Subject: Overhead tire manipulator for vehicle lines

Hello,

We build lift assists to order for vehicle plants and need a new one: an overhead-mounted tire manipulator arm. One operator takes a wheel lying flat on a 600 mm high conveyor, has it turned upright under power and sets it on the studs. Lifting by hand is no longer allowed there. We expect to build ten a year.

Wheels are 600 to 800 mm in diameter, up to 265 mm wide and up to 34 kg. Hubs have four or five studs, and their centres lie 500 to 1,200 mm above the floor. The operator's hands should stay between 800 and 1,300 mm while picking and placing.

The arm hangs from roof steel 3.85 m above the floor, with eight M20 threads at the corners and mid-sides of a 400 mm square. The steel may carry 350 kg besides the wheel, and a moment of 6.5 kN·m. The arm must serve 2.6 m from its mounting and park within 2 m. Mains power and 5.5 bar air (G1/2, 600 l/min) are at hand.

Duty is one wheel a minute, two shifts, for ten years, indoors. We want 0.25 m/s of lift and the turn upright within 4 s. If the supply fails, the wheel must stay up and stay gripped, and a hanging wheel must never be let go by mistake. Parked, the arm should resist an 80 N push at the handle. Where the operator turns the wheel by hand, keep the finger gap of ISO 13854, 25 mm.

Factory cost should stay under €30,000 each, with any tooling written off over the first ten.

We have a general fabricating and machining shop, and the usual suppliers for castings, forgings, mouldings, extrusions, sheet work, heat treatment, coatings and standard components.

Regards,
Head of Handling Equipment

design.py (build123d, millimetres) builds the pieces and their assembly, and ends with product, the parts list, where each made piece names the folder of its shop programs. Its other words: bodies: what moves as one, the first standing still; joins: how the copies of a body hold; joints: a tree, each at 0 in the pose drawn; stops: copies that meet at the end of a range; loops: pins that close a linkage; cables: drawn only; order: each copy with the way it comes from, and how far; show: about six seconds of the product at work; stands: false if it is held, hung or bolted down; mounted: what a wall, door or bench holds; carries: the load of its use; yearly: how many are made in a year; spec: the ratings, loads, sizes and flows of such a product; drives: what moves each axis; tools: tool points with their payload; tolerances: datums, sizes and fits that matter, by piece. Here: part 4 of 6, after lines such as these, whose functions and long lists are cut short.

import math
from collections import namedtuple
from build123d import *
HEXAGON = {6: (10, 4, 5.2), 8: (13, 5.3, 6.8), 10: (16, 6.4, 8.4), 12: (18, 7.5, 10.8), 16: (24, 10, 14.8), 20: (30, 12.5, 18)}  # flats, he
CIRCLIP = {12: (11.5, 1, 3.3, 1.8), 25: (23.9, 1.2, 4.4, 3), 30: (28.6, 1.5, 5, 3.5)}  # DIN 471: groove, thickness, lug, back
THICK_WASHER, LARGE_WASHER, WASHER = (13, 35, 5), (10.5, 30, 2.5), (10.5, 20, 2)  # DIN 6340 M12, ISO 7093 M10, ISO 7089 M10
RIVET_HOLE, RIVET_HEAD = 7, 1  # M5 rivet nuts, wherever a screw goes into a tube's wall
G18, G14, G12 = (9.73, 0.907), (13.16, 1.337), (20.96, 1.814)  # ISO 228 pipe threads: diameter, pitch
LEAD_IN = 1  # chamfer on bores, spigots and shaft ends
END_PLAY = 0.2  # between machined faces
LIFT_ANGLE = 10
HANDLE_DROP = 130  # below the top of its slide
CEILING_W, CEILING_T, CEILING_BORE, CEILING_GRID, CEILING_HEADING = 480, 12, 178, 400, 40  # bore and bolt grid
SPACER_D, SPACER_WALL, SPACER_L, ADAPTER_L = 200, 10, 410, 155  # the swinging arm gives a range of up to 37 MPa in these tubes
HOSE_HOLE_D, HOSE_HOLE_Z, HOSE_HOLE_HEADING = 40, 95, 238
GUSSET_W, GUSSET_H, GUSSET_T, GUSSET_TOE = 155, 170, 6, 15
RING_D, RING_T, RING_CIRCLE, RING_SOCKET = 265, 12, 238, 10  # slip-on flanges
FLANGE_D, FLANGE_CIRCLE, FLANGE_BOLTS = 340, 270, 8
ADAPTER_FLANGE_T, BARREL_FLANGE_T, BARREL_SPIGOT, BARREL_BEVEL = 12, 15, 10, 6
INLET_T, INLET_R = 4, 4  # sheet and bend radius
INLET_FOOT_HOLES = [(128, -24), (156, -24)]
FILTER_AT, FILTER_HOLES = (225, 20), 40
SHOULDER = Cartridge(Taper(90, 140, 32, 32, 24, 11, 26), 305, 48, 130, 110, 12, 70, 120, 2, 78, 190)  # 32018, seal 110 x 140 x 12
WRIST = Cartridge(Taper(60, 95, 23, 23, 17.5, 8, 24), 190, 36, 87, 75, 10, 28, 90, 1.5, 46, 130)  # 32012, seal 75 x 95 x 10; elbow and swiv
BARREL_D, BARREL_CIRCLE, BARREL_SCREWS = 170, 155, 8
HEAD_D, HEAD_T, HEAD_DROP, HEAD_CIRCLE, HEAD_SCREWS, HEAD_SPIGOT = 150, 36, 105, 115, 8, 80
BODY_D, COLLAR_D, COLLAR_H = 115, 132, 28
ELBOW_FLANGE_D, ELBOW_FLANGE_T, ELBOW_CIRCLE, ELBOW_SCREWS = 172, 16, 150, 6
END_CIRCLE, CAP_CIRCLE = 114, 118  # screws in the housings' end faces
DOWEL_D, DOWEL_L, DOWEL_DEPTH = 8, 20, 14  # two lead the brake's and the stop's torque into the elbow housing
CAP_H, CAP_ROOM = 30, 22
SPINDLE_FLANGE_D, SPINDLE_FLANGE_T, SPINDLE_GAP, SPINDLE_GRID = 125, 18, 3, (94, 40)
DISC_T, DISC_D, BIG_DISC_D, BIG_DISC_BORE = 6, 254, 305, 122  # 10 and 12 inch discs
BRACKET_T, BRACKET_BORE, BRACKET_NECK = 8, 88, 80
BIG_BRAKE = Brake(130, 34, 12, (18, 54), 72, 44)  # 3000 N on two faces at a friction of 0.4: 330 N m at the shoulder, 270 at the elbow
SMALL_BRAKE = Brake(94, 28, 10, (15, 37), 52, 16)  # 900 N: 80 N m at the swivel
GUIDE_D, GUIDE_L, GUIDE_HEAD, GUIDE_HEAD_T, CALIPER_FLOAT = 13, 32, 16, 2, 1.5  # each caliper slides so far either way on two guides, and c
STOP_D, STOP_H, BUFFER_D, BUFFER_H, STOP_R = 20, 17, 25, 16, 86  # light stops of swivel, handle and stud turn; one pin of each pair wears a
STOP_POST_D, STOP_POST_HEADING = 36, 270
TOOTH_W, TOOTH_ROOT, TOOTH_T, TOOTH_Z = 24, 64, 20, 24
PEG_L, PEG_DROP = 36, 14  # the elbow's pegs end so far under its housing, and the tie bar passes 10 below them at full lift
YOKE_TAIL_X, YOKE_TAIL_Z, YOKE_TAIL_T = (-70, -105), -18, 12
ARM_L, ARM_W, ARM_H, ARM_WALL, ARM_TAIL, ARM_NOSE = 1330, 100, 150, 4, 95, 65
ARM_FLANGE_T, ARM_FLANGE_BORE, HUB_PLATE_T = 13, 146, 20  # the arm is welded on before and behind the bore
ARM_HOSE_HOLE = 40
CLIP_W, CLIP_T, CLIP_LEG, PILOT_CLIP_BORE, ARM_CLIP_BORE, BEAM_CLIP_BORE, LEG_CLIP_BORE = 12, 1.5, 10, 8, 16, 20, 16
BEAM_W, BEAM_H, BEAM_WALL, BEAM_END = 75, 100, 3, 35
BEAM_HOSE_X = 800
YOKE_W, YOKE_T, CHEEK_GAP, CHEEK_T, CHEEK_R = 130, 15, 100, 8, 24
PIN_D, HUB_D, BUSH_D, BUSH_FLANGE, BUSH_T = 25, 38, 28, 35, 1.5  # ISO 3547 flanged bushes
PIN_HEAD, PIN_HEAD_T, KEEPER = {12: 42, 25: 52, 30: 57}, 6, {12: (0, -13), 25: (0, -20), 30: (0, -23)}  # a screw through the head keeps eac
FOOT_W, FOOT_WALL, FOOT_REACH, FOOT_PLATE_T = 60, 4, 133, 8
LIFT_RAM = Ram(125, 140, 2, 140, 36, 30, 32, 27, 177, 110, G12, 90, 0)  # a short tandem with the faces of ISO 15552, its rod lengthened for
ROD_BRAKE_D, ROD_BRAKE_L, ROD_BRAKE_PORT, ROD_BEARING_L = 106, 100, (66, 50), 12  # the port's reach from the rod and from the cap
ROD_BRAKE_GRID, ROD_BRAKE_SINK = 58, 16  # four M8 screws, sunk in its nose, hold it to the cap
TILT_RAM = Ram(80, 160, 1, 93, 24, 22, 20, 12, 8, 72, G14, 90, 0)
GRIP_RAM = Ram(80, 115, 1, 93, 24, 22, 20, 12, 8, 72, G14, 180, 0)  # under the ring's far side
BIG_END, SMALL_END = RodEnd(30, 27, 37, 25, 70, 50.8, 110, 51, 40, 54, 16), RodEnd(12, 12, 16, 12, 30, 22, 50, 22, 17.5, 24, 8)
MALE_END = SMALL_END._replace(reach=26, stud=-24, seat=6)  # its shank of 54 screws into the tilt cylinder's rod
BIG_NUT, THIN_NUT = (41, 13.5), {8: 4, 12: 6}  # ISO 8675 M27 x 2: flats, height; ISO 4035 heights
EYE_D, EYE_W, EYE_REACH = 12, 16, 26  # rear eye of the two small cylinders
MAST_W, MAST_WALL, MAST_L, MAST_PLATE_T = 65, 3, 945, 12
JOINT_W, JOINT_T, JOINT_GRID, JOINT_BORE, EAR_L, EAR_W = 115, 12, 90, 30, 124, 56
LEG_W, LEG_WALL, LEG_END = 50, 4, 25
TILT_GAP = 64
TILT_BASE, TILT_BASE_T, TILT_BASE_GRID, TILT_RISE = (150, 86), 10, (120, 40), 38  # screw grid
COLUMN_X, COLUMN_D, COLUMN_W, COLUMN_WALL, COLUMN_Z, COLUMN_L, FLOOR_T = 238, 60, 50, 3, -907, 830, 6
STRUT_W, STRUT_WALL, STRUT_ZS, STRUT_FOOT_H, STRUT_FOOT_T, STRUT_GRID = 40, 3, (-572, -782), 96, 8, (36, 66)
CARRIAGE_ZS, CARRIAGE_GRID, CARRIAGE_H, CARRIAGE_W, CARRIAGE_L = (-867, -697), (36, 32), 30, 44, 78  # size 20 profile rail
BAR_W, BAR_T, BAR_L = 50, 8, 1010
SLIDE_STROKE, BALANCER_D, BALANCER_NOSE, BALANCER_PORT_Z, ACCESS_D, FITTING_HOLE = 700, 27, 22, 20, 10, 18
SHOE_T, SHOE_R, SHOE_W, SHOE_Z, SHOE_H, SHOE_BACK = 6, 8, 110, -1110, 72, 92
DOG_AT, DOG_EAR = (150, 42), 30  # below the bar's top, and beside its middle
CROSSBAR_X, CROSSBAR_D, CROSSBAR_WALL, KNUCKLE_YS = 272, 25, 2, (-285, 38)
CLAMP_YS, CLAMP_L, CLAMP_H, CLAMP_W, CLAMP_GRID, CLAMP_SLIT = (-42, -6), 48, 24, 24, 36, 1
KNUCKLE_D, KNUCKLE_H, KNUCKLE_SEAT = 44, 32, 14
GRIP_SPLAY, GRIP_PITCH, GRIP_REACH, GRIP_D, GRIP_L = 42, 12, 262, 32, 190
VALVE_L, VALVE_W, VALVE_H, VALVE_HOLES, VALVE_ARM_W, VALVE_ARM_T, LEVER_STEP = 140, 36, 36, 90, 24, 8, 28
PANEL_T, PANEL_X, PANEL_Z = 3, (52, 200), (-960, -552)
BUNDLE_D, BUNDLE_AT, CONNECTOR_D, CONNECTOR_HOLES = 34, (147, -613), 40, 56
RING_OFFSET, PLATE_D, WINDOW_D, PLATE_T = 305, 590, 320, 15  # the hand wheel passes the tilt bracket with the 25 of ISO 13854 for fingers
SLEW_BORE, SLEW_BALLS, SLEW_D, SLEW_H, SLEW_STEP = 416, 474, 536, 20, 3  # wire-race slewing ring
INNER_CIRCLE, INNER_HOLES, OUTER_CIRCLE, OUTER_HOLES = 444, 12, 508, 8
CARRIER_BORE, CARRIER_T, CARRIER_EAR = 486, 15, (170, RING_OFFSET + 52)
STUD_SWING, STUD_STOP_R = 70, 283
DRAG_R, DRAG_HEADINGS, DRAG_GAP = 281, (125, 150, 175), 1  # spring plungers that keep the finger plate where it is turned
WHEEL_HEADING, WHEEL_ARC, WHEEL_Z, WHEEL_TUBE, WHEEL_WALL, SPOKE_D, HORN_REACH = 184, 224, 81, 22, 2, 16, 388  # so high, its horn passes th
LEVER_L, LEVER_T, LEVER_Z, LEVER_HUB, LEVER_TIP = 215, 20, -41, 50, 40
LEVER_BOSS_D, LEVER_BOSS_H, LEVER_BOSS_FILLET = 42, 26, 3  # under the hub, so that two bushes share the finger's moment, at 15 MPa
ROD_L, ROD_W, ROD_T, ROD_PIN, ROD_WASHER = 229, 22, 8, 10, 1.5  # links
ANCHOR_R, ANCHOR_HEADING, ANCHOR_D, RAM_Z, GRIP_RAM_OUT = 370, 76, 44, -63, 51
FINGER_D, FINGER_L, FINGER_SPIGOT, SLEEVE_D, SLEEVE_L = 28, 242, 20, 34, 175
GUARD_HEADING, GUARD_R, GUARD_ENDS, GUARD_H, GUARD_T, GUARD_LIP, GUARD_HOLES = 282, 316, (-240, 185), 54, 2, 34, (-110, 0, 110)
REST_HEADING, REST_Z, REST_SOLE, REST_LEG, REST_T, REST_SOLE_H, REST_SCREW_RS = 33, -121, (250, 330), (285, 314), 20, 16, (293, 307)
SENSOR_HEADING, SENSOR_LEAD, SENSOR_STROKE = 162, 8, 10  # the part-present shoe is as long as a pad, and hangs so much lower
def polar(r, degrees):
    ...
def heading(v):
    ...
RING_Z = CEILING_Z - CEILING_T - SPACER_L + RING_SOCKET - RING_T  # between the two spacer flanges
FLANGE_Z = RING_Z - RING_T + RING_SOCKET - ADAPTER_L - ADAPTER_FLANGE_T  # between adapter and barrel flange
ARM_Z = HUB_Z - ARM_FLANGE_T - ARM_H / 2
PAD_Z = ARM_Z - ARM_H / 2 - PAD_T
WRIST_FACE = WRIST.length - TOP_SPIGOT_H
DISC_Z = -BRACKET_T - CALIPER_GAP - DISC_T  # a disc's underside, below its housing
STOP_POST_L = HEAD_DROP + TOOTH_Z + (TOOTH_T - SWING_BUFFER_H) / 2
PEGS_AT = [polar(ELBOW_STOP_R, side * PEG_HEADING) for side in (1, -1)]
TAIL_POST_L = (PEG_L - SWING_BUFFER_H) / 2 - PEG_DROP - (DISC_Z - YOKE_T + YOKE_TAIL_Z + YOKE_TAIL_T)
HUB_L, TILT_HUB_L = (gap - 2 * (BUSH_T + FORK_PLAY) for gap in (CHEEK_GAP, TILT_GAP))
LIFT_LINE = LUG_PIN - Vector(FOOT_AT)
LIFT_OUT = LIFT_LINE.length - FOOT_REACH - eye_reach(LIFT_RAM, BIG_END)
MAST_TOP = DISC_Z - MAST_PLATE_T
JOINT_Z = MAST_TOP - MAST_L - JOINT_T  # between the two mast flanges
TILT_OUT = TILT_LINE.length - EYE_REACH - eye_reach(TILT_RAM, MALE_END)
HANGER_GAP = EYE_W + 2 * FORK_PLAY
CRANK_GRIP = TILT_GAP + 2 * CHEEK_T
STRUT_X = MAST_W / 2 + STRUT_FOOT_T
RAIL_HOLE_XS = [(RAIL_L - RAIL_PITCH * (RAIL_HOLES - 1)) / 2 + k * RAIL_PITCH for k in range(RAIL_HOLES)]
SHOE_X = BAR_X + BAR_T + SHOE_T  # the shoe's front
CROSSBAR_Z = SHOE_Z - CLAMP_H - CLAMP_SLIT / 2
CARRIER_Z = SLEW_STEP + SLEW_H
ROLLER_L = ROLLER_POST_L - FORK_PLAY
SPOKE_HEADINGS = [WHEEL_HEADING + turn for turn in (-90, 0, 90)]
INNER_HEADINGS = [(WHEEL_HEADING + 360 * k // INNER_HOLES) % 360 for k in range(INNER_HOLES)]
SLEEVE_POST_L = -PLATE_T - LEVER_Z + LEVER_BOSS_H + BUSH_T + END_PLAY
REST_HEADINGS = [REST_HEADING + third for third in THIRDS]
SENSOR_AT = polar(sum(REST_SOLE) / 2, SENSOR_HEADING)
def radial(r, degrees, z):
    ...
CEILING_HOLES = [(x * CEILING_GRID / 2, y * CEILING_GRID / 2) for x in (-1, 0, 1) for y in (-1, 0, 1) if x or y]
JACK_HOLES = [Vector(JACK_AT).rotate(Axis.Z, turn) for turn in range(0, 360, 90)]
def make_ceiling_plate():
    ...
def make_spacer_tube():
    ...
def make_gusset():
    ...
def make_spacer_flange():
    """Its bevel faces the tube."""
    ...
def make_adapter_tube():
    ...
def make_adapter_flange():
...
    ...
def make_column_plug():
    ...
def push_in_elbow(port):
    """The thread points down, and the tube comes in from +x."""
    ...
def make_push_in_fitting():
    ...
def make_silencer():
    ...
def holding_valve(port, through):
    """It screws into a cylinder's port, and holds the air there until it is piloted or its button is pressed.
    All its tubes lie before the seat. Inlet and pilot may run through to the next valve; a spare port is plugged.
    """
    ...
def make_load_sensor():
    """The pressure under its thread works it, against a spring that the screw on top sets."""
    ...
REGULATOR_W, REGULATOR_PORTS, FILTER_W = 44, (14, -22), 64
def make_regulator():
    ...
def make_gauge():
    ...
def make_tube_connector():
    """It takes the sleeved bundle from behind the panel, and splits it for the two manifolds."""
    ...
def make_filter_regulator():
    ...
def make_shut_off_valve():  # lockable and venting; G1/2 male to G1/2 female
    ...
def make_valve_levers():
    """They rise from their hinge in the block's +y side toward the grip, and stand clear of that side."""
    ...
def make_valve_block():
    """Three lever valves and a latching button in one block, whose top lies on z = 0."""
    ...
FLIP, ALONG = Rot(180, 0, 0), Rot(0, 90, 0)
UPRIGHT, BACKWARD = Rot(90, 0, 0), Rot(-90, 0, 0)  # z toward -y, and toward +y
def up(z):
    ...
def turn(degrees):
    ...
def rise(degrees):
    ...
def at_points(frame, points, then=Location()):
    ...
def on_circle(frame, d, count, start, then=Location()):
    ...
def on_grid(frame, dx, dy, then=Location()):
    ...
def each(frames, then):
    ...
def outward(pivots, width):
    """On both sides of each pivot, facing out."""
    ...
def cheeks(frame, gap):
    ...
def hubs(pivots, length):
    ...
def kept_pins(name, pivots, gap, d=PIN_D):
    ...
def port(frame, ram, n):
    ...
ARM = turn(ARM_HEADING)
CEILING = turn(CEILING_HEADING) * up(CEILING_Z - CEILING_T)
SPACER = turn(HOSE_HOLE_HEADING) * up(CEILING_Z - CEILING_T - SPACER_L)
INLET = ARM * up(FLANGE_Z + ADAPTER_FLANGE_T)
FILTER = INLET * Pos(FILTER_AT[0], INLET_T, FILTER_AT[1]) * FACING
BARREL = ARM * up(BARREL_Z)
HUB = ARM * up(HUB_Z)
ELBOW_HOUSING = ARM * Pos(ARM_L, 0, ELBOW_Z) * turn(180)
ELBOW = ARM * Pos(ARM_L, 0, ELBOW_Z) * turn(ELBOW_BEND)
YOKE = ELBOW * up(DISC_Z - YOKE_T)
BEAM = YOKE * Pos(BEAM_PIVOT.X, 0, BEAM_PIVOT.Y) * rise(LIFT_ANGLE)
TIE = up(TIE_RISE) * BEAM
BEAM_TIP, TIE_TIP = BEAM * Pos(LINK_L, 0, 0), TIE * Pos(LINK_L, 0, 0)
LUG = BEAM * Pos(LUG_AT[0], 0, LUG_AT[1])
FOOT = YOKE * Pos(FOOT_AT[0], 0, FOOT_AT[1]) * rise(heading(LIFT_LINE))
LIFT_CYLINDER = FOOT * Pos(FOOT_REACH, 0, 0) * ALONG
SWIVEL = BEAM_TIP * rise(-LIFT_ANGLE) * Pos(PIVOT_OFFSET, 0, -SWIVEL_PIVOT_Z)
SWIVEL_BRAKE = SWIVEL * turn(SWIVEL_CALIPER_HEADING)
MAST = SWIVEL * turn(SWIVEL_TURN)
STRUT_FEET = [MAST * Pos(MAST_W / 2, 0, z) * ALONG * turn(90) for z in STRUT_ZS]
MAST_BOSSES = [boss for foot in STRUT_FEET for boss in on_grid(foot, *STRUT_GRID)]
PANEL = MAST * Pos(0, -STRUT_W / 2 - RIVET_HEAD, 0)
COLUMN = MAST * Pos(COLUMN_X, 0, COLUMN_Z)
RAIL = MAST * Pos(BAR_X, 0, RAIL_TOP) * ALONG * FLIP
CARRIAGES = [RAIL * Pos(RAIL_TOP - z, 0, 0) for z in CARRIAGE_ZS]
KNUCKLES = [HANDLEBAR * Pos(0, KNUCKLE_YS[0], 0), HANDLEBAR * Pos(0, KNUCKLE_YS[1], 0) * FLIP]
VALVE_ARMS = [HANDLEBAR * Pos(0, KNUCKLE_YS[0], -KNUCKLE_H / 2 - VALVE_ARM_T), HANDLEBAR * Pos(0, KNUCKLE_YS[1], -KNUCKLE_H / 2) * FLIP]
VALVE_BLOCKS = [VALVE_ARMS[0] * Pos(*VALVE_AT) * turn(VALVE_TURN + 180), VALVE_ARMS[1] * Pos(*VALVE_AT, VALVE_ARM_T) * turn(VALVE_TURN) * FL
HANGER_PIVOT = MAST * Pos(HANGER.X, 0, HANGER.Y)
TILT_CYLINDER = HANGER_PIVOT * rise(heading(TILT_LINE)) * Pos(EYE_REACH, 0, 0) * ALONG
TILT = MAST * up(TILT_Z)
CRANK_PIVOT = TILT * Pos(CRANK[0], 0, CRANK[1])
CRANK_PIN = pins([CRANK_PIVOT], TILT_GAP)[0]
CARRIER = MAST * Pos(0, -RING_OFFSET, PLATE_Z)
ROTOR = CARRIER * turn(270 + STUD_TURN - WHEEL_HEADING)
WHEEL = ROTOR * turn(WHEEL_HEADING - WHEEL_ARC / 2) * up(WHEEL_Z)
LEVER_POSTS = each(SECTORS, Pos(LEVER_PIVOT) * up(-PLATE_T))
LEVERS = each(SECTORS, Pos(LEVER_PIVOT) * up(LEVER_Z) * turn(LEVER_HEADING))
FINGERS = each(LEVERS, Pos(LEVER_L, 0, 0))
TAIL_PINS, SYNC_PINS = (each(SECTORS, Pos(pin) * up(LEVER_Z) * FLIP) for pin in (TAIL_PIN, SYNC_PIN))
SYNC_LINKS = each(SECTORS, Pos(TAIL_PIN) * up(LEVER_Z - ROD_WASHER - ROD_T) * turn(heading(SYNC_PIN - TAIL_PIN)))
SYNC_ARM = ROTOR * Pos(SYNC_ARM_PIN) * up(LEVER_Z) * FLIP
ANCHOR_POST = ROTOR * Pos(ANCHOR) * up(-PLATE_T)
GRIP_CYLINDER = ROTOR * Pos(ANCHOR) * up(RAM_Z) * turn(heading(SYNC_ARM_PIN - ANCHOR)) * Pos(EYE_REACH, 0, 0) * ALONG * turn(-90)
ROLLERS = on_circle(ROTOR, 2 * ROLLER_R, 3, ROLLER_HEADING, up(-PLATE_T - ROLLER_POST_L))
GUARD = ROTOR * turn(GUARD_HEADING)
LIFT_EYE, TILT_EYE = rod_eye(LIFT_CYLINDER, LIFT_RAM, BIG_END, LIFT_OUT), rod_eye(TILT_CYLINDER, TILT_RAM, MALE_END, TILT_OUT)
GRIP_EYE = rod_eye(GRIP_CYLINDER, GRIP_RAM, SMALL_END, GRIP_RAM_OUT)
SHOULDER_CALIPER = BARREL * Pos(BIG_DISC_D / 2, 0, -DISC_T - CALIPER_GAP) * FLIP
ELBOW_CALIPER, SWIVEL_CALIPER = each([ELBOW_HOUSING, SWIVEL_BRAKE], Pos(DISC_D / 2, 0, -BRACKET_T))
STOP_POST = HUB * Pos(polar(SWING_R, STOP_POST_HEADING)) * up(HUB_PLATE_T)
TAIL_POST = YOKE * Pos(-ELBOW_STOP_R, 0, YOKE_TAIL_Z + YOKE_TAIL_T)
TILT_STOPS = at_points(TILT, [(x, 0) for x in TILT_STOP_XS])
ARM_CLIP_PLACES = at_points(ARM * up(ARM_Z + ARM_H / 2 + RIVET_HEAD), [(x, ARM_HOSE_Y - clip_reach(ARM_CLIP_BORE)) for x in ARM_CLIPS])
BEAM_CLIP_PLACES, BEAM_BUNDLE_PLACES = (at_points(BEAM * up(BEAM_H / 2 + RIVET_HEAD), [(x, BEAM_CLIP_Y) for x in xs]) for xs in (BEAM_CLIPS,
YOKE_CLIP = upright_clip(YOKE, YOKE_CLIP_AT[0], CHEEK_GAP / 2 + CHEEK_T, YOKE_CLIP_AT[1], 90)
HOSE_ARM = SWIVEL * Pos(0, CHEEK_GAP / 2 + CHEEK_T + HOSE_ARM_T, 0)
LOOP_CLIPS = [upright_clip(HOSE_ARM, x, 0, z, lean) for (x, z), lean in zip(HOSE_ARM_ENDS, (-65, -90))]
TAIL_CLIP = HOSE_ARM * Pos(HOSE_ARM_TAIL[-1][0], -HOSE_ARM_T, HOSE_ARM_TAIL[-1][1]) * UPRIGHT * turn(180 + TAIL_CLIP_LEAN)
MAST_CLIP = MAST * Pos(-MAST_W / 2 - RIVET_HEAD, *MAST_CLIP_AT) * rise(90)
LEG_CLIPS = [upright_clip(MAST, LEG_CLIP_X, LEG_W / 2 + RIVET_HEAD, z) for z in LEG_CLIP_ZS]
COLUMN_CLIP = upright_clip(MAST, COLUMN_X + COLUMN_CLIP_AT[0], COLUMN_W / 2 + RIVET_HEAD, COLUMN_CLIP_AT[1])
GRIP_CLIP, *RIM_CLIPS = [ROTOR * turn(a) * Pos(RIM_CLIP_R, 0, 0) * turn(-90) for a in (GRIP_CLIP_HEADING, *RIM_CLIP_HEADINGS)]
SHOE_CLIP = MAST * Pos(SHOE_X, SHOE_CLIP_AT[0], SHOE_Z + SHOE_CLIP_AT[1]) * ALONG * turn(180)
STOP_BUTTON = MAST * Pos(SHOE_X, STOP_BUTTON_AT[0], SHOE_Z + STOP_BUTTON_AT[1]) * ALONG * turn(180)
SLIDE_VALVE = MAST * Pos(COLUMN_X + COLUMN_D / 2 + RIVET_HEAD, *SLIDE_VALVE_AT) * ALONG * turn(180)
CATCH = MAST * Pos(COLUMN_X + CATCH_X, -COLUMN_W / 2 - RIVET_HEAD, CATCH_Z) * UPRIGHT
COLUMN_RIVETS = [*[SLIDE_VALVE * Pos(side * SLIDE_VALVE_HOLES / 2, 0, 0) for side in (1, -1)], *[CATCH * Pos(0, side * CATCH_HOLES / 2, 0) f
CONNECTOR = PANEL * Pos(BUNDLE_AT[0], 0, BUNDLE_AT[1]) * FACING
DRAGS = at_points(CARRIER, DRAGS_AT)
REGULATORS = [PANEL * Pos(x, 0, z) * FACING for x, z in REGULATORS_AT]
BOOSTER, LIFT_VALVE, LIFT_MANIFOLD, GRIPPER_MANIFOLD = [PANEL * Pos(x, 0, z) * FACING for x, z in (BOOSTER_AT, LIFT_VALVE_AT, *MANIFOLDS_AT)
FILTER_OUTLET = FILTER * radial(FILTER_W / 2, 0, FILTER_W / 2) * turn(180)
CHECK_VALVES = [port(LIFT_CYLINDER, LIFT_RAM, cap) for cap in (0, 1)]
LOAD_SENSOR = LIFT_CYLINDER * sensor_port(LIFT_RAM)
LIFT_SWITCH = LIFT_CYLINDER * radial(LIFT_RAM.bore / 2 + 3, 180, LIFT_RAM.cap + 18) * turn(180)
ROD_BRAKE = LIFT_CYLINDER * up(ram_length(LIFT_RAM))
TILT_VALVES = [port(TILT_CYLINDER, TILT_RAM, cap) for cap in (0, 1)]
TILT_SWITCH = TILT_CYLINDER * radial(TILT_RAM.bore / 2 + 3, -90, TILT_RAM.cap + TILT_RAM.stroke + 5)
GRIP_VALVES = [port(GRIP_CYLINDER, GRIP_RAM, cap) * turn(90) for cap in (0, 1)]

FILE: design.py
BALANCER_FITTING = COLUMN * radial(BALANCER_D / 2, 90, BALANCER_PORT_Z)
ROD_LOCK = COLUMN * up(-FLOOR_T)
PART_VALVE = ROTOR * Pos(SENSOR_AT) * turn(SENSOR_HEADING + 180) * up(-PLATE_T) * FLIP


# ---------------------------------------------------------------- what sits on each link
def seats(frame, c):
    """The lower bearing, then the upper."""
    return [frame * up(c.seat) * FLIP, frame * up(c.length - c.seat)]


def seals(frame, c):
    return [frame * up(LEAD_IN), frame * up(c.length - LEAD_IN) * FLIP]


def nut_seat(frame, c):
    return frame * up(c.length - cone_z(c))


def lock_screws(frame, c):
    return [nut_seat(frame, c) * radial(c.bearing.bore / 2 + 16, side, lock_z(c)) for side in (0, 180)]


def stop_pins(places, plate_t, buffered=False):
    """Each is screwed on from behind its plate."""
    return {"Stop pin": places, "Stop screw" if plate_t < PLATE_T else "Ring stop screw": each(places, up(-plate_t) * FLIP), **({"Stop buffer": places} if buffered else {})}


def riveted(places):
    """A part 3 thick lies on each rivet nut's head."""
    return {"Rivet nut": each(places, up(-RIVET_HEAD)), "Rivet nut screw": each(places, up(2 * CLIP_T))}


def clipped(name, places):
    return {name: places, "Clip screw": each(places, up(2 * CLIP_T))}


def caliper(name, frame, brake):
    guides = at_points(frame, caliper_holes(0, brake))
    return {name: [frame], f"{name} pad": [frame], f"{name} guide": guides, "Caliper screw": each(guides, up(-GUIDE_L) * FLIP)}


def wrist_outside(frame, bracket, brake):
    """What elbow and swivel housings both carry."""
    return {"Bearing cup": seats(frame, WRIST), "Lip seal": seals(frame, WRIST), "Grease nipple": [frame * radial(BODY_D / 2, 0, WRIST.length / 2)],
            bracket: [brake * FLIP], "Bracket screw": on_circle(brake * FLIP, END_CIRCLE, 4, 45, up(BRACKET_T))}


def wrist_inside(frame, plate_t):
    """What elbow and swivel spindles both carry."""
    return {"Spindle": [frame], "Bearing cone": seats(frame, WRIST), "Spindle nut": [nut_seat(frame, WRIST)], "Nut set screw": lock_screws(frame, WRIST),
            "Brake disc": [frame * up(DISC_Z)], "Spindle screw": on_grid(frame * up(DISC_Z - plate_t), *SPINDLE_GRID, FLIP)}


def lock_nut(eye, end):
    return [eye * up(-end.reach) * FLIP]


def ram_tubes(frame, ram):
    return [frame * up(z + ram.cap) for z in cap_zs(ram)[:-1]]


def merged(*tables):
    return {name: [place for table in tables for place in table.get(name, [])] for table in tables for name in table}


LINKS = {
    "base": {
        "Ceiling plate": [CEILING],
        "Ceiling washer": at_points(CEILING, CEILING_HOLES, FLIP),
        "Ceiling bolt": at_points(CEILING, CEILING_HOLES, FLIP * up(3)),
        "Jack screw": at_points(CEILING, JACK_HOLES, FLIP * up(30 - CEILING_T)),
        "Jack nut": at_points(CEILING, JACK_HOLES, FLIP),
        "Spacer tube": [SPACER],
        "Spacer grommet": [SPACER * radial(SPACER_D / 2 - 1, 0, HOSE_HOLE_Z)],
        "Gusset": [CEILING * turn(a) * Pos(SPACER_D / 2, GUSSET_T / 2, 0) * UPRIGHT for a in range(45, 360, 90)],
        "Spacer flange": [ARM * up(RING_Z), ARM * up(RING_Z) * FLIP],
        "Spacer bolt": on_circle(ARM * up(RING_Z - RING_T), RING_CIRCLE, FLANGE_BOLTS, 22.5, FLIP),
        "Spacer nut": on_circle(ARM * up(RING_Z + RING_T), RING_CIRCLE, FLANGE_BOLTS, 22.5),
        "Adapter tube": [INLET],
        "Adapter flange": [ARM * up(FLANGE_Z)],
        "Flange bolt": on_circle(ARM * up(FLANGE_Z - BARREL_FLANGE_T), FLANGE_CIRCLE, FLANGE_BOLTS, 22.5, FLIP),
        "Flange nut": on_circle(INLET, FLANGE_CIRCLE, FLANGE_BOLTS, 22.5),
        "Inlet bracket": [INLET],
        "Inlet screw": at_points(INLET * up(INLET_T), INLET_FOOT_HOLES),
        "Filter regulator": [FILTER],
        "Filter screw": at_points(FILTER * up(-INLET_T), [(side * FILTER_HOLES / 2, 0) for side in (1, -1)], FLIP),
        "Gauge": [FILTER * up(FILTER_W)],
        "Shut-off valve": [FILTER * radial(FILTER_W / 2, 180, FILTER_W / 2) * turn(180)],
        "Supply elbow": [FILTER_OUTLET],
        "Shoulder barrel": [BARREL],
        "Barrel flange": [ARM * up(FLANGE_Z - BARREL_FLANGE_T)],
        "Grease nipple": [BARREL * radial(BARREL_D / 2, 180, SHOULDER.length / 2)],
        "Shoulder bearing cup": seats(BARREL, SHOULDER),
        "Shoulder lip seal": seals(BARREL, SHOULDER),
        "Shoulder disc": [BARREL * up(-DISC_T)],
        "Disc screw": on_circle(BARREL * up(-DISC_T), BARREL_CIRCLE, BARREL_SCREWS, 22.5, FLIP),
        "Stop tooth": [BARREL * turn(STOP_POST_HEADING + 180) * up(TOOTH_Z)]},
    "first arm": merged({
        "Shoulder spindle": [BARREL],
        "Shoulder bearing cone": seats(BARREL, SHOULDER),
        "Shoulder nut": [nut_seat(BARREL, SHOULDER)],
        "Nut set screw": lock_screws(BARREL, SHOULDER),
        "Hub plate": [HUB],
        "Hub screw": on_circle(HUB, HEAD_CIRCLE, HEAD_SCREWS, 22.5, FLIP),
        **caliper("Arm caliper", SHOULDER_CALIPER, BIG_BRAKE),
        "Caliper post": at_points(HUB * up(HUB_PLATE_T), caliper_holes(BIG_DISC_D, BIG_BRAKE)),
        "Stop post": [STOP_POST],
        "Swing buffer": [STOP_POST * up(STOP_POST_L)],
        "Arm flange": [HUB * up(-ARM_FLANGE_T)],
        "Arm bolt": at_points(HUB * up(-ARM_FLANGE_T), HUB_HOLES, FLIP),
        "Flange nut": at_points(HUB * up(HUB_PLATE_T), HUB_HOLES),
        "First arm": [ARM * up(ARM_Z)],
        "Tail plate": [ARM * Pos(-ARM_TAIL, 0, ARM_Z) * rise(90)],
        "Nose plate": [ARM * Pos(NOSE_X - ARM_H / 2, 0, ARM_Z) * rise(-45)],
        "Elbow pad": [ARM * Pos(ARM_L, 0, PAD_Z)],
        "Grommet": [ARM * up(ARM_Z + ARM_H / 2), ARM * Pos(ARM_L, 0, ARM_Z - ARM_H / 2) * FLIP],
        "Brake hose clip": ARM_CLIP_PLACES,
        **riveted(ARM_CLIP_PLACES),
        "Elbow housing": [ELBOW_HOUSING],
        "Housing screw": on_circle(ELBOW_HOUSING * up(WRIST_FACE - ELBOW_FLANGE_T), ELBOW_CIRCLE, ELBOW_SCREWS, 30, FLIP),
        "Dowel": on_circle(ELBOW_HOUSING * up(DOWEL_DEPTH - 1) * FLIP, END_CIRCLE, 2, 90),
        "Stop peg": at_points(ELBOW_HOUSING * FLIP * up(PEG_DROP - PEG_L), PEGS_AT)},
        wrist_outside(ELBOW_HOUSING, "Elbow bracket", ELBOW_HOUSING), caliper("Arm caliper", ELBOW_CALIPER, BIG_BRAKE)),
    "yoke": {
        **wrist_inside(ELBOW, YOKE_T),
        "Yoke plate": [YOKE],
        "Yoke cheek": cheeks(YOKE, CHEEK_GAP),
        "Yoke tail": [YOKE * up(YOKE_TAIL_Z)],
        "Tail post": [TAIL_POST],
        "Swing buffer": [TAIL_POST * up(TAIL_POST_L)],
        **clipped("Lift hose clip", [YOKE_CLIP]),
        **kept_pins("Pivot pin", [BEAM * rise(-LIFT_ANGLE), TIE * rise(-LIFT_ANGLE), FOOT * rise(-heading(LIFT_LINE))], CHEEK_GAP)},

    "lift arm": {
        "Lift arm": [BEAM],
        "Pivot hub": hubs([BEAM, BEAM_TIP], HUB_L),
        "Pivot bush": outward([BEAM, BEAM_TIP], HUB_L),
        "Lift lug": cheeks(LUG, BEAM_W),
        **kept_pins("Lug pin", [LUG], BEAM_W, BIG_END.bore),
        "Lug spacer": outward([LUG], BIG_END.wide),
        "Lift rod end ball": [LIFT_EYE],
        "Grommet": [BEAM * Pos(BEAM_HOSE_X, BEAM_W / 2, 0) * BACKWARD],
        "Lift hose clip": BEAM_CLIP_PLACES,
        "Bundle clip": BEAM_BUNDLE_PLACES,
        **riveted(BEAM_CLIP_PLACES + BEAM_BUNDLE_PLACES)},
    "tie bar": {"Tie bar": [TIE], "Pivot hub": hubs([TIE, TIE_TIP], HUB_L), "Pivot bush": outward([TIE, TIE_TIP], HUB_L)},
    "lift cylinder": {
        "Cylinder foot": [FOOT],
        "Pivot hub": hubs([FOOT], HUB_L),
        "Pivot bush": outward([FOOT], HUB_L),
        "Foot plate": [LIFT_CYLINDER * up(-FOOT_PLATE_T)],
        "Foot screw": on_grid(LIFT_CYLINDER * up(-FOOT_PLATE_T), LIFT_RAM.grid, LIFT_RAM.grid, FLIP),
        "Lift cylinder": [LIFT_CYLINDER],
        "Lift cylinder tube": ram_tubes(LIFT_CYLINDER, LIFT_RAM),
        "Rod brake": [ROD_BRAKE],
        "Rod brake screw": at_points(ROD_BRAKE * up(ROD_BRAKE_L - ROD_BRAKE_SINK), grid_corners(ROD_BRAKE_GRID)),
        "Lift switch": [LIFT_SWITCH],
        "Check valve": CHECK_VALVES,
        "Load sensor": [LOAD_SENSOR],
        "Silencer": [port(LIFT_CYLINDER, LIFT_RAM, n) for n in (2, 3)]},
    "lift rod": {"Lift rod": [LIFT_CYLINDER * up(LIFT_OUT)], "Lift rod end": [LIFT_EYE], "Lift rod nut": lock_nut(LIFT_EYE, BIG_END)},
    "swivel housing": {
        **wrist_outside(SWIVEL, "Brake bracket", SWIVEL_BRAKE),
        **caliper("Caliper", SWIVEL_CALIPER, SMALL_BRAKE),
        **stop_pins([SWIVEL * Pos(STOP_R, 0, -BRACKET_T) * FLIP], BRACKET_T),
        "Swivel housing": [SWIVEL],
        "Swivel cheek": cheeks(SWIVEL, CHEEK_GAP),
        "Hose arm": [HOSE_ARM * UPRIGHT],
        **clipped("Bundle clip", [*LOOP_CLIPS, TAIL_CLIP]),
        "Swivel cap": [SWIVEL * up(WRIST_FACE)],
        "Cap screw": on_circle(SWIVEL * up(WRIST_FACE + CAP_H), CAP_CIRCLE, 4, 45),
        **kept_pins("Pivot pin", each([BEAM_TIP, TIE_TIP], rise(-LIFT_ANGLE)), CHEEK_GAP)},
    "mast": {
        **wrist_inside(MAST * turn(180), MAST_PLATE_T),
        **stop_pins([MAST * Pos(-STOP_R, 0, DISC_Z + DISC_T)], DISC_T, buffered=True),
        "Mast plate": [MAST * up(MAST_TOP)],
        "Mast": [MAST * up(MAST_TOP) * ALONG],
        "Mast flange": [MAST * up(JOINT_Z)],
        "Mast washer": on_grid(MAST * up(JOINT_Z + JOINT_T), JOINT_GRID, JOINT_GRID),
        "Mast screw": on_grid(MAST * up(JOINT_Z + JOINT_T + WASHER[2]), JOINT_GRID, JOINT_GRID),
        "Leg flange": [MAST * up(JOINT_Z - JOINT_T)],
        "Leg": [TILT * rise(90)],
        "Tilt anvil": [TILT * Pos(LEG_W / 2, 0, -LEG_END)],
        "Tilt hub": hubs([TILT], TILT_HUB_L),
        "Pivot bush": outward([TILT], TILT_HUB_L),
        "Hanger lug": cheeks(HANGER_PIVOT, HANGER_GAP),
        **kept_pins("Hanger pin", [HANGER_PIVOT * rise(180)], HANGER_GAP, EYE_D),
        "Strut foot": STRUT_FEET,
        "Mast boss": MAST_BOSSES,
        "Strut": [MAST * Pos(STRUT_X, 0, z) for z in STRUT_ZS],
        "Strut screw": each(MAST_BOSSES, up(STRUT_FOOT_T)),
        "Column": [COLUMN * rise(90)],
        "Column floor": [COLUMN * up(-FLOOR_T)],
        "Column plug": [COLUMN * up(COLUMN_L)],
        "Carriage": CARRIAGES,
        "Carriage screw": [place for carriage in CARRIAGES for place in on_grid(carriage * up(CARRIAGE_H + COLUMN_WALL), *CARRIAGE_GRID)],
        "Balancer": [COLUMN],
        "Rod lock": [ROD_LOCK],
        "Balancer fitting": [BALANCER_FITTING],
        "Valve panel": [PANEL * UPRIGHT],
        "Panel screw": at_points(PANEL * UPRIGHT * up(PANEL_T), UNIT_SCREWS_AT),
        "Tube connector": [CONNECTOR],
        "Slide valve": [SLIDE_VALVE],
        "Catch cylinder": [CATCH],
        "Bundle clip": [MAST_CLIP],
        "Grip hose clip": LEG_CLIPS,
        "Pilot hose clip": [COLUMN_CLIP],
        **riveted([MAST_CLIP, *LEG_CLIPS, *COLUMN_RIVETS, *at_points(PANEL * UPRIGHT, PANEL_HOLES)]),
        "Regulator": REGULATORS,
        "Gauge": each(REGULATORS, up(REGULATOR_W)),
        "Booster": [BOOSTER],
        "Lift valve": [LIFT_VALVE],
        "Lift manifold": [LIFT_MANIFOLD],
        "Gripper manifold": [GRIPPER_MANIFOLD]},
    "catch": {"Catch rod": [CATCH]},
    "handle": {
        "Slide bar": [RAIL * FLIP],
        "Rail": [RAIL],
        "Rail screw": at_points(RAIL * FLIP * up(BAR_T), [(x, 0) for x in RAIL_HOLE_XS]),
        **stop_pins([RAIL * Pos(*DOG_AT)], BAR_T, buffered=True),
        "Handle shoe": [MAST * Pos(SHOE_X, 0, SHOE_Z)],
        "Shoe screw": [MAST * Pos(SHOE_X, y, SHOE_Z + z) * ALONG for y, z in SHOE_SCREWS_AT],
        "Balancer rod": [COLUMN * up(-HANDLE_DROP)],
        "Rod nut": [MAST * Pos(COLUMN_X, 0, SHOE_Z + SHOE_T), MAST * Pos(COLUMN_X, 0, SHOE_Z) * FLIP],
        **clipped("Bundle clip", [SHOE_CLIP]),
        "Stop button": [STOP_BUTTON],
        "Stop valve": [STOP_BUTTON * up(-SHOE_T)],
        "Clamp seat": [MAST * Pos(CROSSBAR_X, y + CLAMP_W / 2, CROSSBAR_Z) * UPRIGHT for y in CLAMP_YS],
        "Clamp cap": [MAST * Pos(CROSSBAR_X, y - CLAMP_W / 2, CROSSBAR_Z) * BACKWARD for y in CLAMP_YS],
        "Clamp screw": at_points(MAST * up(2 * CROSSBAR_Z - SHOE_Z), CLAMP_BOLTS_AT, FLIP),
        "Seat screw": at_points(MAST * up(SHOE_Z + SHOE_T), CLAMP_BOLTS_AT),
        "Crossbar": [KNUCKLES[0] * radial(KNUCKLE_SEAT, 90, 0)],
        "Knuckle": KNUCKLES,
        "Grip tube": each(KNUCKLES, radial(KNUCKLE_SEAT, -GRIP_SPLAY, 0)),
        "Grip": each(KNUCKLES, radial(GRIP_REACH - GRIP_L + 4, -GRIP_SPLAY, 0)),
        "Valve arm": VALVE_ARMS,
        "Valve block": VALVE_BLOCKS,
        "Valve levers": VALVE_BLOCKS,
        "Block screw": [block * Pos(side * VALVE_HOLES / 2, 0, VALVE_ARM_T) for block in VALVE_BLOCKS for side in (1, -1)]},
    "tilt cylinder": {"Tilt cylinder": [TILT_CYLINDER], "Tilt cylinder tube": ram_tubes(TILT_CYLINDER, TILT_RAM), "Tilt switch": [TILT_SWITCH], "Port valve": TILT_VALVES},
    "tilt rod": {"Tilt rod": [TILT_CYLINDER * up(TILT_OUT)], "Tilt rod end": [TILT_EYE], "Lock nut": lock_nut(TILT_EYE, MALE_END)},
    "tilt frame": {
        "Tilt base": [TILT * up(-TILT_RISE - TILT_BASE_T)],
        "Tilt cheek": cheeks(TILT, TILT_GAP),
        "Tilt stop screw": each(TILT_STOPS, up(-LEG_END - HEXAGON[8][1])),
        "Tilt stop nut": each(TILT_STOPS, up(-TILT_RISE)),
        "Base screw": on_grid(TILT * up(-TILT_RISE), *TILT_BASE_GRID),
        **merged(kept_pins("Tilt pin", [TILT * turn(180)], TILT_GAP), {"Keeper screw": [CRANK_PIN * Pos(*KEEPER[EYE_D], PIN_HEAD_T)]}),
        "Crank pin": [CRANK_PIN],
        "Crank nut": [CRANK_PIN * up(-CRANK_GRIP) * FLIP],
        "Crank spacer": outward([CRANK_PIVOT], SMALL_END.wide),
        "Tilt rod end ball": [TILT_EYE],
        "Carrier ring": [CARRIER * up(CARRIER_Z)],
        "Slewing outer ring": [CARRIER],
        "Outer ring screw": on_circle(CARRIER * up(CARRIER_Z + CARRIER_T), OUTER_CIRCLE, OUTER_HOLES, 22.5),
        "Drag plunger": each(DRAGS, up(DRAG_GAP)),
        "Drag pin": DRAGS,
        **stop_pins(at_points(CARRIER * up(CARRIER_Z), STUD_STOPS_AT, FLIP), CARRIER_T)},
    "finger plate": {
        "Finger plate": [ROTOR * up(-PLATE_T)],
        "Slewing inner ring": [ROTOR],
        "Inner ring screw": at_points(ROTOR * up(SLEW_H), [polar(INNER_CIRCLE / 2, a) for a in INNER_HEADINGS if a not in SPOKE_HEADINGS]),
        "Hand wheel": [WHEEL],
        "Wheel post": at_points(ROTOR * up(SLEW_H), [polar(INNER_CIRCLE / 2, a) for a in SPOKE_HEADINGS], FLIP),
        "Wheel screw": at_points(ROTOR * up(-PLATE_T), [polar(INNER_CIRCLE / 2, a) for a in SPOKE_HEADINGS], FLIP),
        "Wheel horn": [ROTOR * radial(INNER_CIRCLE / 2, WHEEL_HEADING, WHEEL_Z)],
        "Tube plug": [WHEEL * Pos(INNER_CIRCLE / 2, 0, 0) * UPRIGHT, WHEEL * turn(WHEEL_ARC) * Pos(INNER_CIRCLE / 2, 0, 0) * BACKWARD,
                      ROTOR * radial(HORN_REACH, WHEEL_HEADING, WHEEL_Z)],
        "Lever post": LEVER_POSTS,
        "Lever bolt": each(LEVER_POSTS, up(PLATE_T)),
        "Thick washer": each(LEVER_POSTS, up(-SLEEVE_POST_L) * FLIP),
        "Lever nut": each(LEVER_POSTS, up(-SLEEVE_POST_L - THICK_WASHER[2]) * FLIP),
        "Roller post": ROLLERS,
        "Ring roller": ROLLERS,
        "Needle cup": each(ROLLERS, up(ROLLER_L / 2)),
        "Needles": each(ROLLERS, up(ROLLER_L / 2)),
        "Roller washer": each(ROLLERS, FLIP),
        "Roller screw": each(ROLLERS, up(-LARGE_WASHER[2]) * FLIP),
        "Anchor post": [ANCHOR_POST],
        "Anchor screw": [ANCHOR_POST * up(PLATE_T)],
        "Circlip 12": [ANCHOR_POST * up(RAM_Z + PLATE_T - EYE_W / 2 - END_PLAY - CIRCLIP[EYE_D][1] - 0.05)],
        "Guard": [GUARD * Pos(GUARD_R, 0, 0)],
        "Panel screw": at_points(GUARD * up(GUARD_T), GUARD_SCREWS_AT),
        "Rest pad": [ROTOR * turn(a) * Pos(0, REST_T / 2, -PLATE_T) * UPRIGHT for a in REST_HEADINGS],
        "Rest screw": at_points(ROTOR, REST_SCREWS_AT),
        "Part-present valve": [PART_VALVE],
        "Lock nut": [PART_VALVE],
        **merged(clipped("Grip hose clip", [GRIP_CLIP]), clipped("Pilot hose clip", RIM_CLIPS)),
        **stop_pins([ROTOR * Pos(polar(STUD_STOP_R, WHEEL_HEADING))], PLATE_T, buffered=True)},
    "sensing shoe": {"Part-present shoe": [PART_VALVE]},
    **{f"lever {k + 1}": {
        "Finger lever": [LEVERS[k]],
        "Pivot bush": [LEVERS[k] * up(LEVER_T), LEVERS[k] * up(-LEVER_BOSS_H) * FLIP],
        "Finger": [FINGERS[k]],
        "Finger sleeve": [FINGERS[k] * up(2 - FINGER_L)],
        "Thick washer": [FINGERS[k] * up(LEVER_T)],
        "Finger screw": [FINGERS[k] * up(LEVER_T + THICK_WASHER[2])],
        "Link washer": [TAIL_PINS[k]],
        "Link screw": [TAIL_PINS[k]]} for k in range(3)},
    **{f"link {k + 1}": {"Sync link": [SYNC_LINKS[k]]} for k in range(3)},
    "sync ring": {
        "Sync ring": [ROTOR * up(LEVER_Z)],
        "Link washer": SYNC_PINS,
        "Link screw": SYNC_PINS,
        "Rod end spacer": [SYNC_ARM],
        "Rod end screw": [SYNC_ARM * up(LEVER_Z - RAM_Z + SMALL_END.wide / 2)],
        "Rod end ball": [GRIP_EYE]},
    "grip cylinder": {"Grip cylinder": [GRIP_CYLINDER], "Grip cylinder tube": ram_tubes(GRIP_CYLINDER, GRIP_RAM), "Port valve": GRIP_VALVES},
    "grip rod": {"Grip rod": [GRIP_CYLINDER * up(GRIP_RAM_OUT)], "Rod end": [GRIP_EYE], "Lock nut": lock_nut(GRIP_EYE, SMALL_END)},
}


def places(name):
    return [place for link in LINKS.values() for place in link.get(name, [])]


def place(name):
    return places(name)[0]


if __name__ == "__main__":
    ceiling_washer = washer(21, 37, 3)
    ceiling_bolt = hex_bolt(20, 60)
    jack_screw = hex_bolt(12, 30)
    jack_nut = hex_nut(12, height=THIN_NUT[12])
    grommet = snap_grommet(ARM_HOSE_HOLE, ARM_WALL)
    gusset = make_gusset()
    spacer_flange = make_spacer_flange()
    spacer_bolt = hex_bolt(12, 40)
    spacer_nut = hex_nut(12)
    flange_bolt = hex_bolt(16, 45)
    flange_nut = hex_nut(16)
    inlet_screw = cap_screw(8, 14)
    filter_screw = cap_screw(6, 12)
    gauge = make_gauge()
    grease_nipple = make_grease_nipple()
    shoulder_bearing_cup = bearing_cup(SHOULDER.bearing)
    shoulder_lip_seal = lip_seal(SHOULDER)
    disc_screw = cap_screw(6, 16)
    shoulder_bearing_cone = bearing_cone(SHOULDER.bearing)
    nut_set_screw = set_screw(6, 16)
    hub_screw = hex_bolt(16, 40)
    arm_caliper = caliper_body(BIG_BRAKE)
    arm_caliper_pad = caliper_pad(BIG_BRAKE)
    arm_caliper_guide = make_caliper_guide()
    caliper_screw = cap_screw(8, 40)
    caliper_post = make_caliper_post()
    swing_buffer = make_swing_buffer()
    arm_bolt = hex_bolt(16, 55)
    brake_hose_clip = p_clip(ARM_CLIP_BORE)
    rivet_nut = make_rivet_nut()
    rivet_nut_screw = button_screw(5, 20)
    housing_screw = cap_screw(10, 30)
    dowel = make_dowel()
    stop_peg = make_stop_peg()
    bearing_cup_piece = bearing_cup(WRIST.bearing)
    lip_seal_piece = lip_seal(WRIST)
    bracket_screw = flat_screw(6, 16)
    spindle_piece = make_spindle()
    bearing_cone_piece = bearing_cone(WRIST.bearing)
    spindle_nut_piece = make_spindle_nut()
    brake_disc = make_brake_disc()
    spindle_screw = cap_screw(12, 35)
    yoke_cheek = make_yoke_cheek()
    lift_hose_clip = p_clip(BEAM_CLIP_BORE)
    clip_screw = button_screw(5, 8)
    pivot_pin_piece = make_pivot_pin()
    keeper_screw = cap_screw(6, 12)
    circlip_25 = circlip(PIN_D)
    pivot_hub = make_pivot_hub()
    pivot_bush = flanged_bush(21.5)
    lift_lug = make_lift_lug()
    lug_spacer = make_lug_spacer()
    bundle_clip = p_clip(BUNDLE_D)
    foot_screw = cap_screw(12, 25)
    rod_brake_screw = cap_screw(8, ROD_BRAKE_L)
    lift_cylinder_tube = ram_tube(LIFT_RAM)
    check_valve = holding_valve(G12, through=True)
    silencer = make_silencer()
    caliper_guide = make_caliper_guide()
    stop_pin = make_stop_pin()
    stop_screw = cap_screw(10, 20)
    swivel_cheek = make_swivel_cheek()
    cap_screw_piece = cap_screw(5, 40)
    stop_buffer = make_stop_buffer()
    mast_washer = washer(*WASHER)
    mast_screw = cap_screw(10, 25)
    hanger_lug = make_hanger_lug()
    circlip_12 = circlip(EYE_D)
    strut_foot = make_strut_foot()
    mast_boss = make_mast_boss()
    strut = make_strut()
    strut_screw = cap_screw(8, 25)
    carriage = make_carriage()
    carriage_screw = cap_screw(5, 8)
    panel_screw = button_screw(5, 12)
    grip_hose_clip = p_clip(LEG_CLIP_BORE)
    pilot_hose_clip = p_clip(PILOT_CLIP_BORE)
    regulator = make_regulator()
    rail_screw = button_screw(6, 16)
    shoe_screw = cap_screw(6, 14)
    rod_nut = hex_nut(BALANCER_ROD, height=THIN_NUT[8])
    clamp_seat = make_clamp_seat()
    clamp_cap = make_clamp_cap()
    clamp_screw = cap_screw(6, 35)
    seat_screw = cap_screw(6, 16)
    knuckle = make_knuckle()
    grip_tube = make_grip_tube()
    grip = make_grip()
    valve_arm = make_valve_arm()
    valve_block = make_valve_block()
    valve_levers = make_valve_levers()
    block_screw = button_screw(5, 16)
    port_valve = holding_valve(G14, through=False)
    thin_nut = hex_nut(12, height=THIN_NUT[12])
    tilt_cheek = make_tilt_cheek()
    tilt_stop_screw = hex_bolt(8, 16)
    tilt_stop_nut = hex_nut(8, height=THIN_NUT[8])
    base_screw = cap_screw(10, 25)
    crank_spacer = make_crank_spacer()
    outer_ring_screw = cap_screw(6, 30)
    drag_plunger = make_drag_plunger()
    drag_pin = make_drag_pin()
    ring_stop_screw = cap_screw(10, 25)
    inner_ring_screw = cap_screw(8, 35)
    wheel_post = make_wheel_post()
    wheel_screw = flat_screw(8, 45)
    tube_plug = make_tube_plug()
    lever_post = make_lever_post()
    lever_bolt = hex_bolt(12, 90)
    thick_washer = washer(*THICK_WASHER)
    lever_nut = make_lever_nut()
    roller_post = make_roller_post()
    ring_roller = make_ring_roller()
    needle_cup = make_needle_cup()
    needles = make_needles()
    roller_washer = washer(*LARGE_WASHER)
    roller_screw = cap_screw(10, 45)
    rest_pad = make_rest_pad()
    rest_screw = flat_screw(6, 35)
    finger_lever = make_finger_lever()
    finger = make_finger()
    finger_sleeve = make_finger_sleeve()
    finger_screw = cap_screw(12, 30)
    link_washer = washer(10.2, 20, ROD_WASHER)
    link_screw = shoulder_screw(ROD_PIN, 10, 8, 13, 6.25, 16, 7)
    sync_link = make_sync_link()
    assembly = Compound(children=[
        place("Ceiling plate") * make_ceiling_plate(),  # Ceiling plate-1
        *[at * ceiling_washer for at in places("Ceiling washer")],  # Ceiling washer
        *[at * ceiling_bolt for at in places("Ceiling bolt")],  # Ceiling bolt
        *[at * jack_screw for at in places("Jack screw")],  # Jack screw
        *[at * jack_nut for at in places("Jack nut")],  # Jack nut
        place("Spacer tube") * make_spacer_tube(),  # Spacer tube-1
        place("Spacer grommet") * snap_grommet(HOSE_HOLE_D, SPACER_WALL),  # Spacer grommet-1
        *[at * grommet for at in places("Grommet")],  # Grommet
        *[at * gusset for at in places("Gusset")],  # Gusset
        *[at * spacer_flange for at in places("Spacer flange")],  # Spacer flange
        *[at * spacer_bolt for at in places("Spacer bolt")],  # Spacer bolt
        *[at * spacer_nut for at in places("Spacer nut")],  # Spacer nut
        place("Adapter tube") * make_adapter_tube(),  # Adapter tube-1
        place("Adapter flange") * make_adapter_flange(),  # Adapter flange-1
        *[at * flange_bolt for at in places("Flange bolt")],  # Flange bolt
        *[at * flange_nut for at in places("Flange nut")],  # Flange nut
        place("Inlet bracket") * make_inlet_bracket(),  # Inlet bracket-1
        *[at * inlet_screw for at in places("Inlet screw")],  # Inlet screw
        place("Filter regulator") * make_filter_regulator(),  # Filter regulator-1
        *[at * filter_screw for at in places("Filter screw")],  # Filter screw
        *[at * gauge for at in places("Gauge")],  # Gauge
        place("Shut-off valve") * make_shut_off_valve(),  # Shut-off valve-1
        place("Supply elbow") * push_in_elbow(G12),  # Supply elbow-1
        place("Shoulder barrel") * make_shoulder_barrel(),  # Shoulder barrel-1
        place("Barrel flange") * make_barrel_flange(),  # Barrel flange-1
        *[at * grease_nipple for at in places("Grease nipple")],  # Grease nipple
        *[at * shoulder_bearing_cup for at in places("Shoulder bearing cup")],  # Shoulder bearing cup
        *[at * shoulder_lip_seal for at in places("Shoulder lip seal")],  # Shoulder lip seal
        place("Shoulder disc") * make_shoulder_disc(),  # Shoulder disc-1
        *[at * disc_screw for at in places("Disc screw")],  # Disc screw
        place("Stop tooth") * make_stop_tooth(),  # Stop tooth-1
        place("Shoulder spindle") * make_shoulder_spindle(),  # Shoulder spindle-1
        *[at * shoulder_bearing_cone for at in places("Shoulder bearing cone")],  # Shoulder bearing cone
        place("Shoulder nut") * make_shoulder_nut(),  # Shoulder nut-1
        *[at * nut_set_screw for at in places("Nut set screw")],  # Nut set screw
        place("Hub plate") * make_hub_plate(),  # Hub plate-1
        *[at * hub_screw for at in places("Hub screw")],  # Hub screw
        *[at * arm_caliper for at in places("Arm caliper")],  # Arm caliper
        *[at * arm_caliper_pad for at in places("Arm caliper pad")],  # Arm caliper pad
        *[at * arm_caliper_guide for at in places("Arm caliper guide")],  # Arm caliper guide
        *[at * caliper_screw for at in places("Caliper screw")],  # Caliper screw
        *[at * caliper_post for at in places("Caliper post")],  # Caliper post
        place("Stop post") * make_stop_post(),  # Stop post-1
        *[at * swing_buffer for at in places("Swing buffer")],  # Swing buffer
        place("Arm flange") * make_arm_flange(),  # Arm flange-1
        *[at * arm_bolt for at in places("Arm bolt")],  # Arm bolt
        place("First arm") * make_first_arm(),  # First arm-1
        place("Tail plate") * make_tail_plate(),  # Tail plate-1

        place("Nose plate") * make_nose_plate(),  # Nose plate-1
        place("Elbow pad") * make_elbow_pad(),  # Elbow pad-1
        *[at * brake_hose_clip for at in places("Brake hose clip")],  # Brake hose clip
        *[at * rivet_nut for at in places("Rivet nut")],  # Rivet nut
        *[at * rivet_nut_screw for at in places("Rivet nut screw")],  # Rivet nut screw
        place("Elbow housing") * make_elbow_housing(),  # Elbow housing-1
        *[at * housing_screw for at in places("Housing screw")],  # Housing screw
        *[at * dowel for at in places("Dowel")],  # Dowel
        *[at * stop_peg for at in places("Stop peg")],  # Stop peg
        *[at * bearing_cup_piece for at in places("Bearing cup")],  # Bearing cup
        *[at * lip_seal_piece for at in places("Lip seal")],  # Lip seal
        place("Elbow bracket") * make_elbow_bracket(),  # Elbow bracket-1
        *[at * bracket_screw for at in places("Bracket screw")],  # Bracket screw
        *[at * spindle_piece for at in places("Spindle")],  # Spindle
        *[at * bearing_cone_piece for at in places("Bearing cone")],  # Bearing cone
        *[at * spindle_nut_piece for at in places("Spindle nut")],  # Spindle nut
        *[at * brake_disc for at in places("Brake disc")],  # Brake disc
        *[at * spindle_screw for at in places("Spindle screw")],  # Spindle screw
        place("Yoke plate") * make_yoke_plate(),  # Yoke plate-1
        *[at * yoke_cheek for at in places("Yoke cheek")],  # Yoke cheek
        place("Yoke tail") * make_yoke_tail(),  # Yoke tail-1
        place("Tail post") * make_tail_post(),  # Tail post-1
        *[at * lift_hose_clip for at in places("Lift hose clip")],  # Lift hose clip
        *[at * clip_screw for at in places("Clip screw")],  # Clip screw
        *[at * pivot_pin_piece for at in places("Pivot pin")],  # Pivot pin
        *[at * keeper_screw for at in places("Keeper screw")],  # Keeper screw
        *[at * circlip_25 for at in places("Circlip 25")],  # Circlip 25
        place("Lift arm") * make_lift_arm(),  # Lift arm-1
        *[at * pivot_hub for at in places("Pivot hub")],  # Pivot hub
        *[at * pivot_bush for at in places("Pivot bush")],  # Pivot bush
        *[at * lift_lug for at in places("Lift lug")],  # Lift lug
        place("Lug pin") * make_lug_pin(),  # Lug pin-1
        place("Circlip 30") * circlip(BIG_END.bore),  # Circlip 30-1
        *[at * lug_spacer for at in places("Lug spacer")],  # Lug spacer
        place("Lift rod end ball") * rod_end_ball(BIG_END),  # Lift rod end ball-1
        *[at * bundle_clip for at in places("Bundle clip")],  # Bundle clip
        place("Tie bar") * make_tie_bar(),  # Tie bar-1
        place("Cylinder foot") * make_cylinder_foot(),  # Cylinder foot-1
        place("Foot plate") * make_foot_plate(),  # Foot plate-1
        *[at * foot_screw for at in places("Foot screw")],  # Foot screw
        place("Lift cylinder") * ram_frame(LIFT_RAM, eye=False),  # Lift cylinder-1
        *[at * lift_cylinder_tube for at in places("Lift cylinder tube")],  # Lift cylinder tube
        place("Rod brake") * make_rod_brake(),  # Rod brake-1
        *[at * rod_brake_screw for at in places("Rod brake screw")],  # Rod brake screw
        place("Lift switch") * make_end_switch(),  # Lift switch-1
        *[at * check_valve for at in places("Check valve")],  # Check valve
        place("Load sensor") * make_load_sensor(),  # Load sensor-1
        *[at * silencer for at in places("Silencer")],  # Silencer
        place("Lift rod") * ram_rod(LIFT_RAM, BIG_END),  # Lift rod-1
        place("Lift rod end") * rod_end_body(BIG_END),  # Lift rod end-1
        place("Lift rod nut") * hex_nut(BIG_END.thread, *BIG_NUT),  # Lift rod nut-1
        place("Brake bracket") * make_brake_bracket(),  # Brake bracket-1
        place("Caliper") * caliper_body(SMALL_BRAKE),  # Caliper-1
        place("Caliper pad") * caliper_pad(SMALL_BRAKE),  # Caliper pad-1
        *[at * caliper_guide for at in places("Caliper guide")],  # Caliper guide
        *[at * stop_pin for at in places("Stop pin")],  # Stop pin
        *[at * stop_screw for at in places("Stop screw")],  # Stop screw
        place("Swivel housing") * make_swivel_housing(),  # Swivel housing-1
        *[at * swivel_cheek for at in places("Swivel cheek")],  # Swivel cheek
        place("Hose arm") * make_hose_arm(),  # Hose arm-1
        place("Swivel cap") * make_swivel_cap(),  # Swivel cap-1
        *[at * cap_screw_piece for at in places("Cap screw")],  # Cap screw
        *[at * stop_buffer for at in places("Stop buffer")],  # Stop buffer
        place("Mast plate") * make_mast_plate(),  # Mast plate-1
        place("Mast") * make_mast(),  # Mast-1
        place("Mast flange") * make_mast_flange(),  # Mast flange-1
        *[at * mast_washer for at in places("Mast washer")],  # Mast washer
        *[at * mast_screw for at in places("Mast screw")],  # Mast screw
        place("Leg flange") * make_leg_flange(),  # Leg flange-1
        place("Leg") * make_leg(),  # Leg-1
        place("Tilt anvil") * make_tilt_anvil(),  # Tilt anvil-1
        place("Tilt hub") * make_tilt_hub(),  # Tilt hub-1
        *[at * hanger_lug for at in places("Hanger lug")],  # Hanger lug
        place("Hanger pin") * make_hanger_pin(),  # Hanger pin-1
        *[at * circlip_12 for at in places("Circlip 12")],  # Circlip 12
        *[at * strut_foot for at in places("Strut foot")],  # Strut foot
        *[at * mast_boss for at in places("Mast boss")],  # Mast boss
        *[at * strut for at in places("Strut")],  # Strut
        *[at * strut_screw for at in places("Strut screw")],  # Strut screw
        place("Column") * make_column(),  # Column-1
        place("Column floor") * make_column_floor(),  # Column floor-1
        place("Column plug") * make_column_plug(),  # Column plug-1
        *[at * carriage for at in places("Carriage")],  # Carriage
        *[at * carriage_screw for at in places("Carriage screw")],  # Carriage screw
        place("Balancer") * make_balancer_body(),  # Balancer-1
        place("Rod lock") * make_rod_lock(),  # Rod lock-1
        place("Balancer fitting") * make_push_in_fitting(),  # Balancer fitting-1
        place("Valve panel") * make_valve_panel(),  # Valve panel-1
        *[at * panel_screw for at in places("Panel screw")],  # Panel screw
        place("Tube connector") * make_tube_connector(),  # Tube connector-1
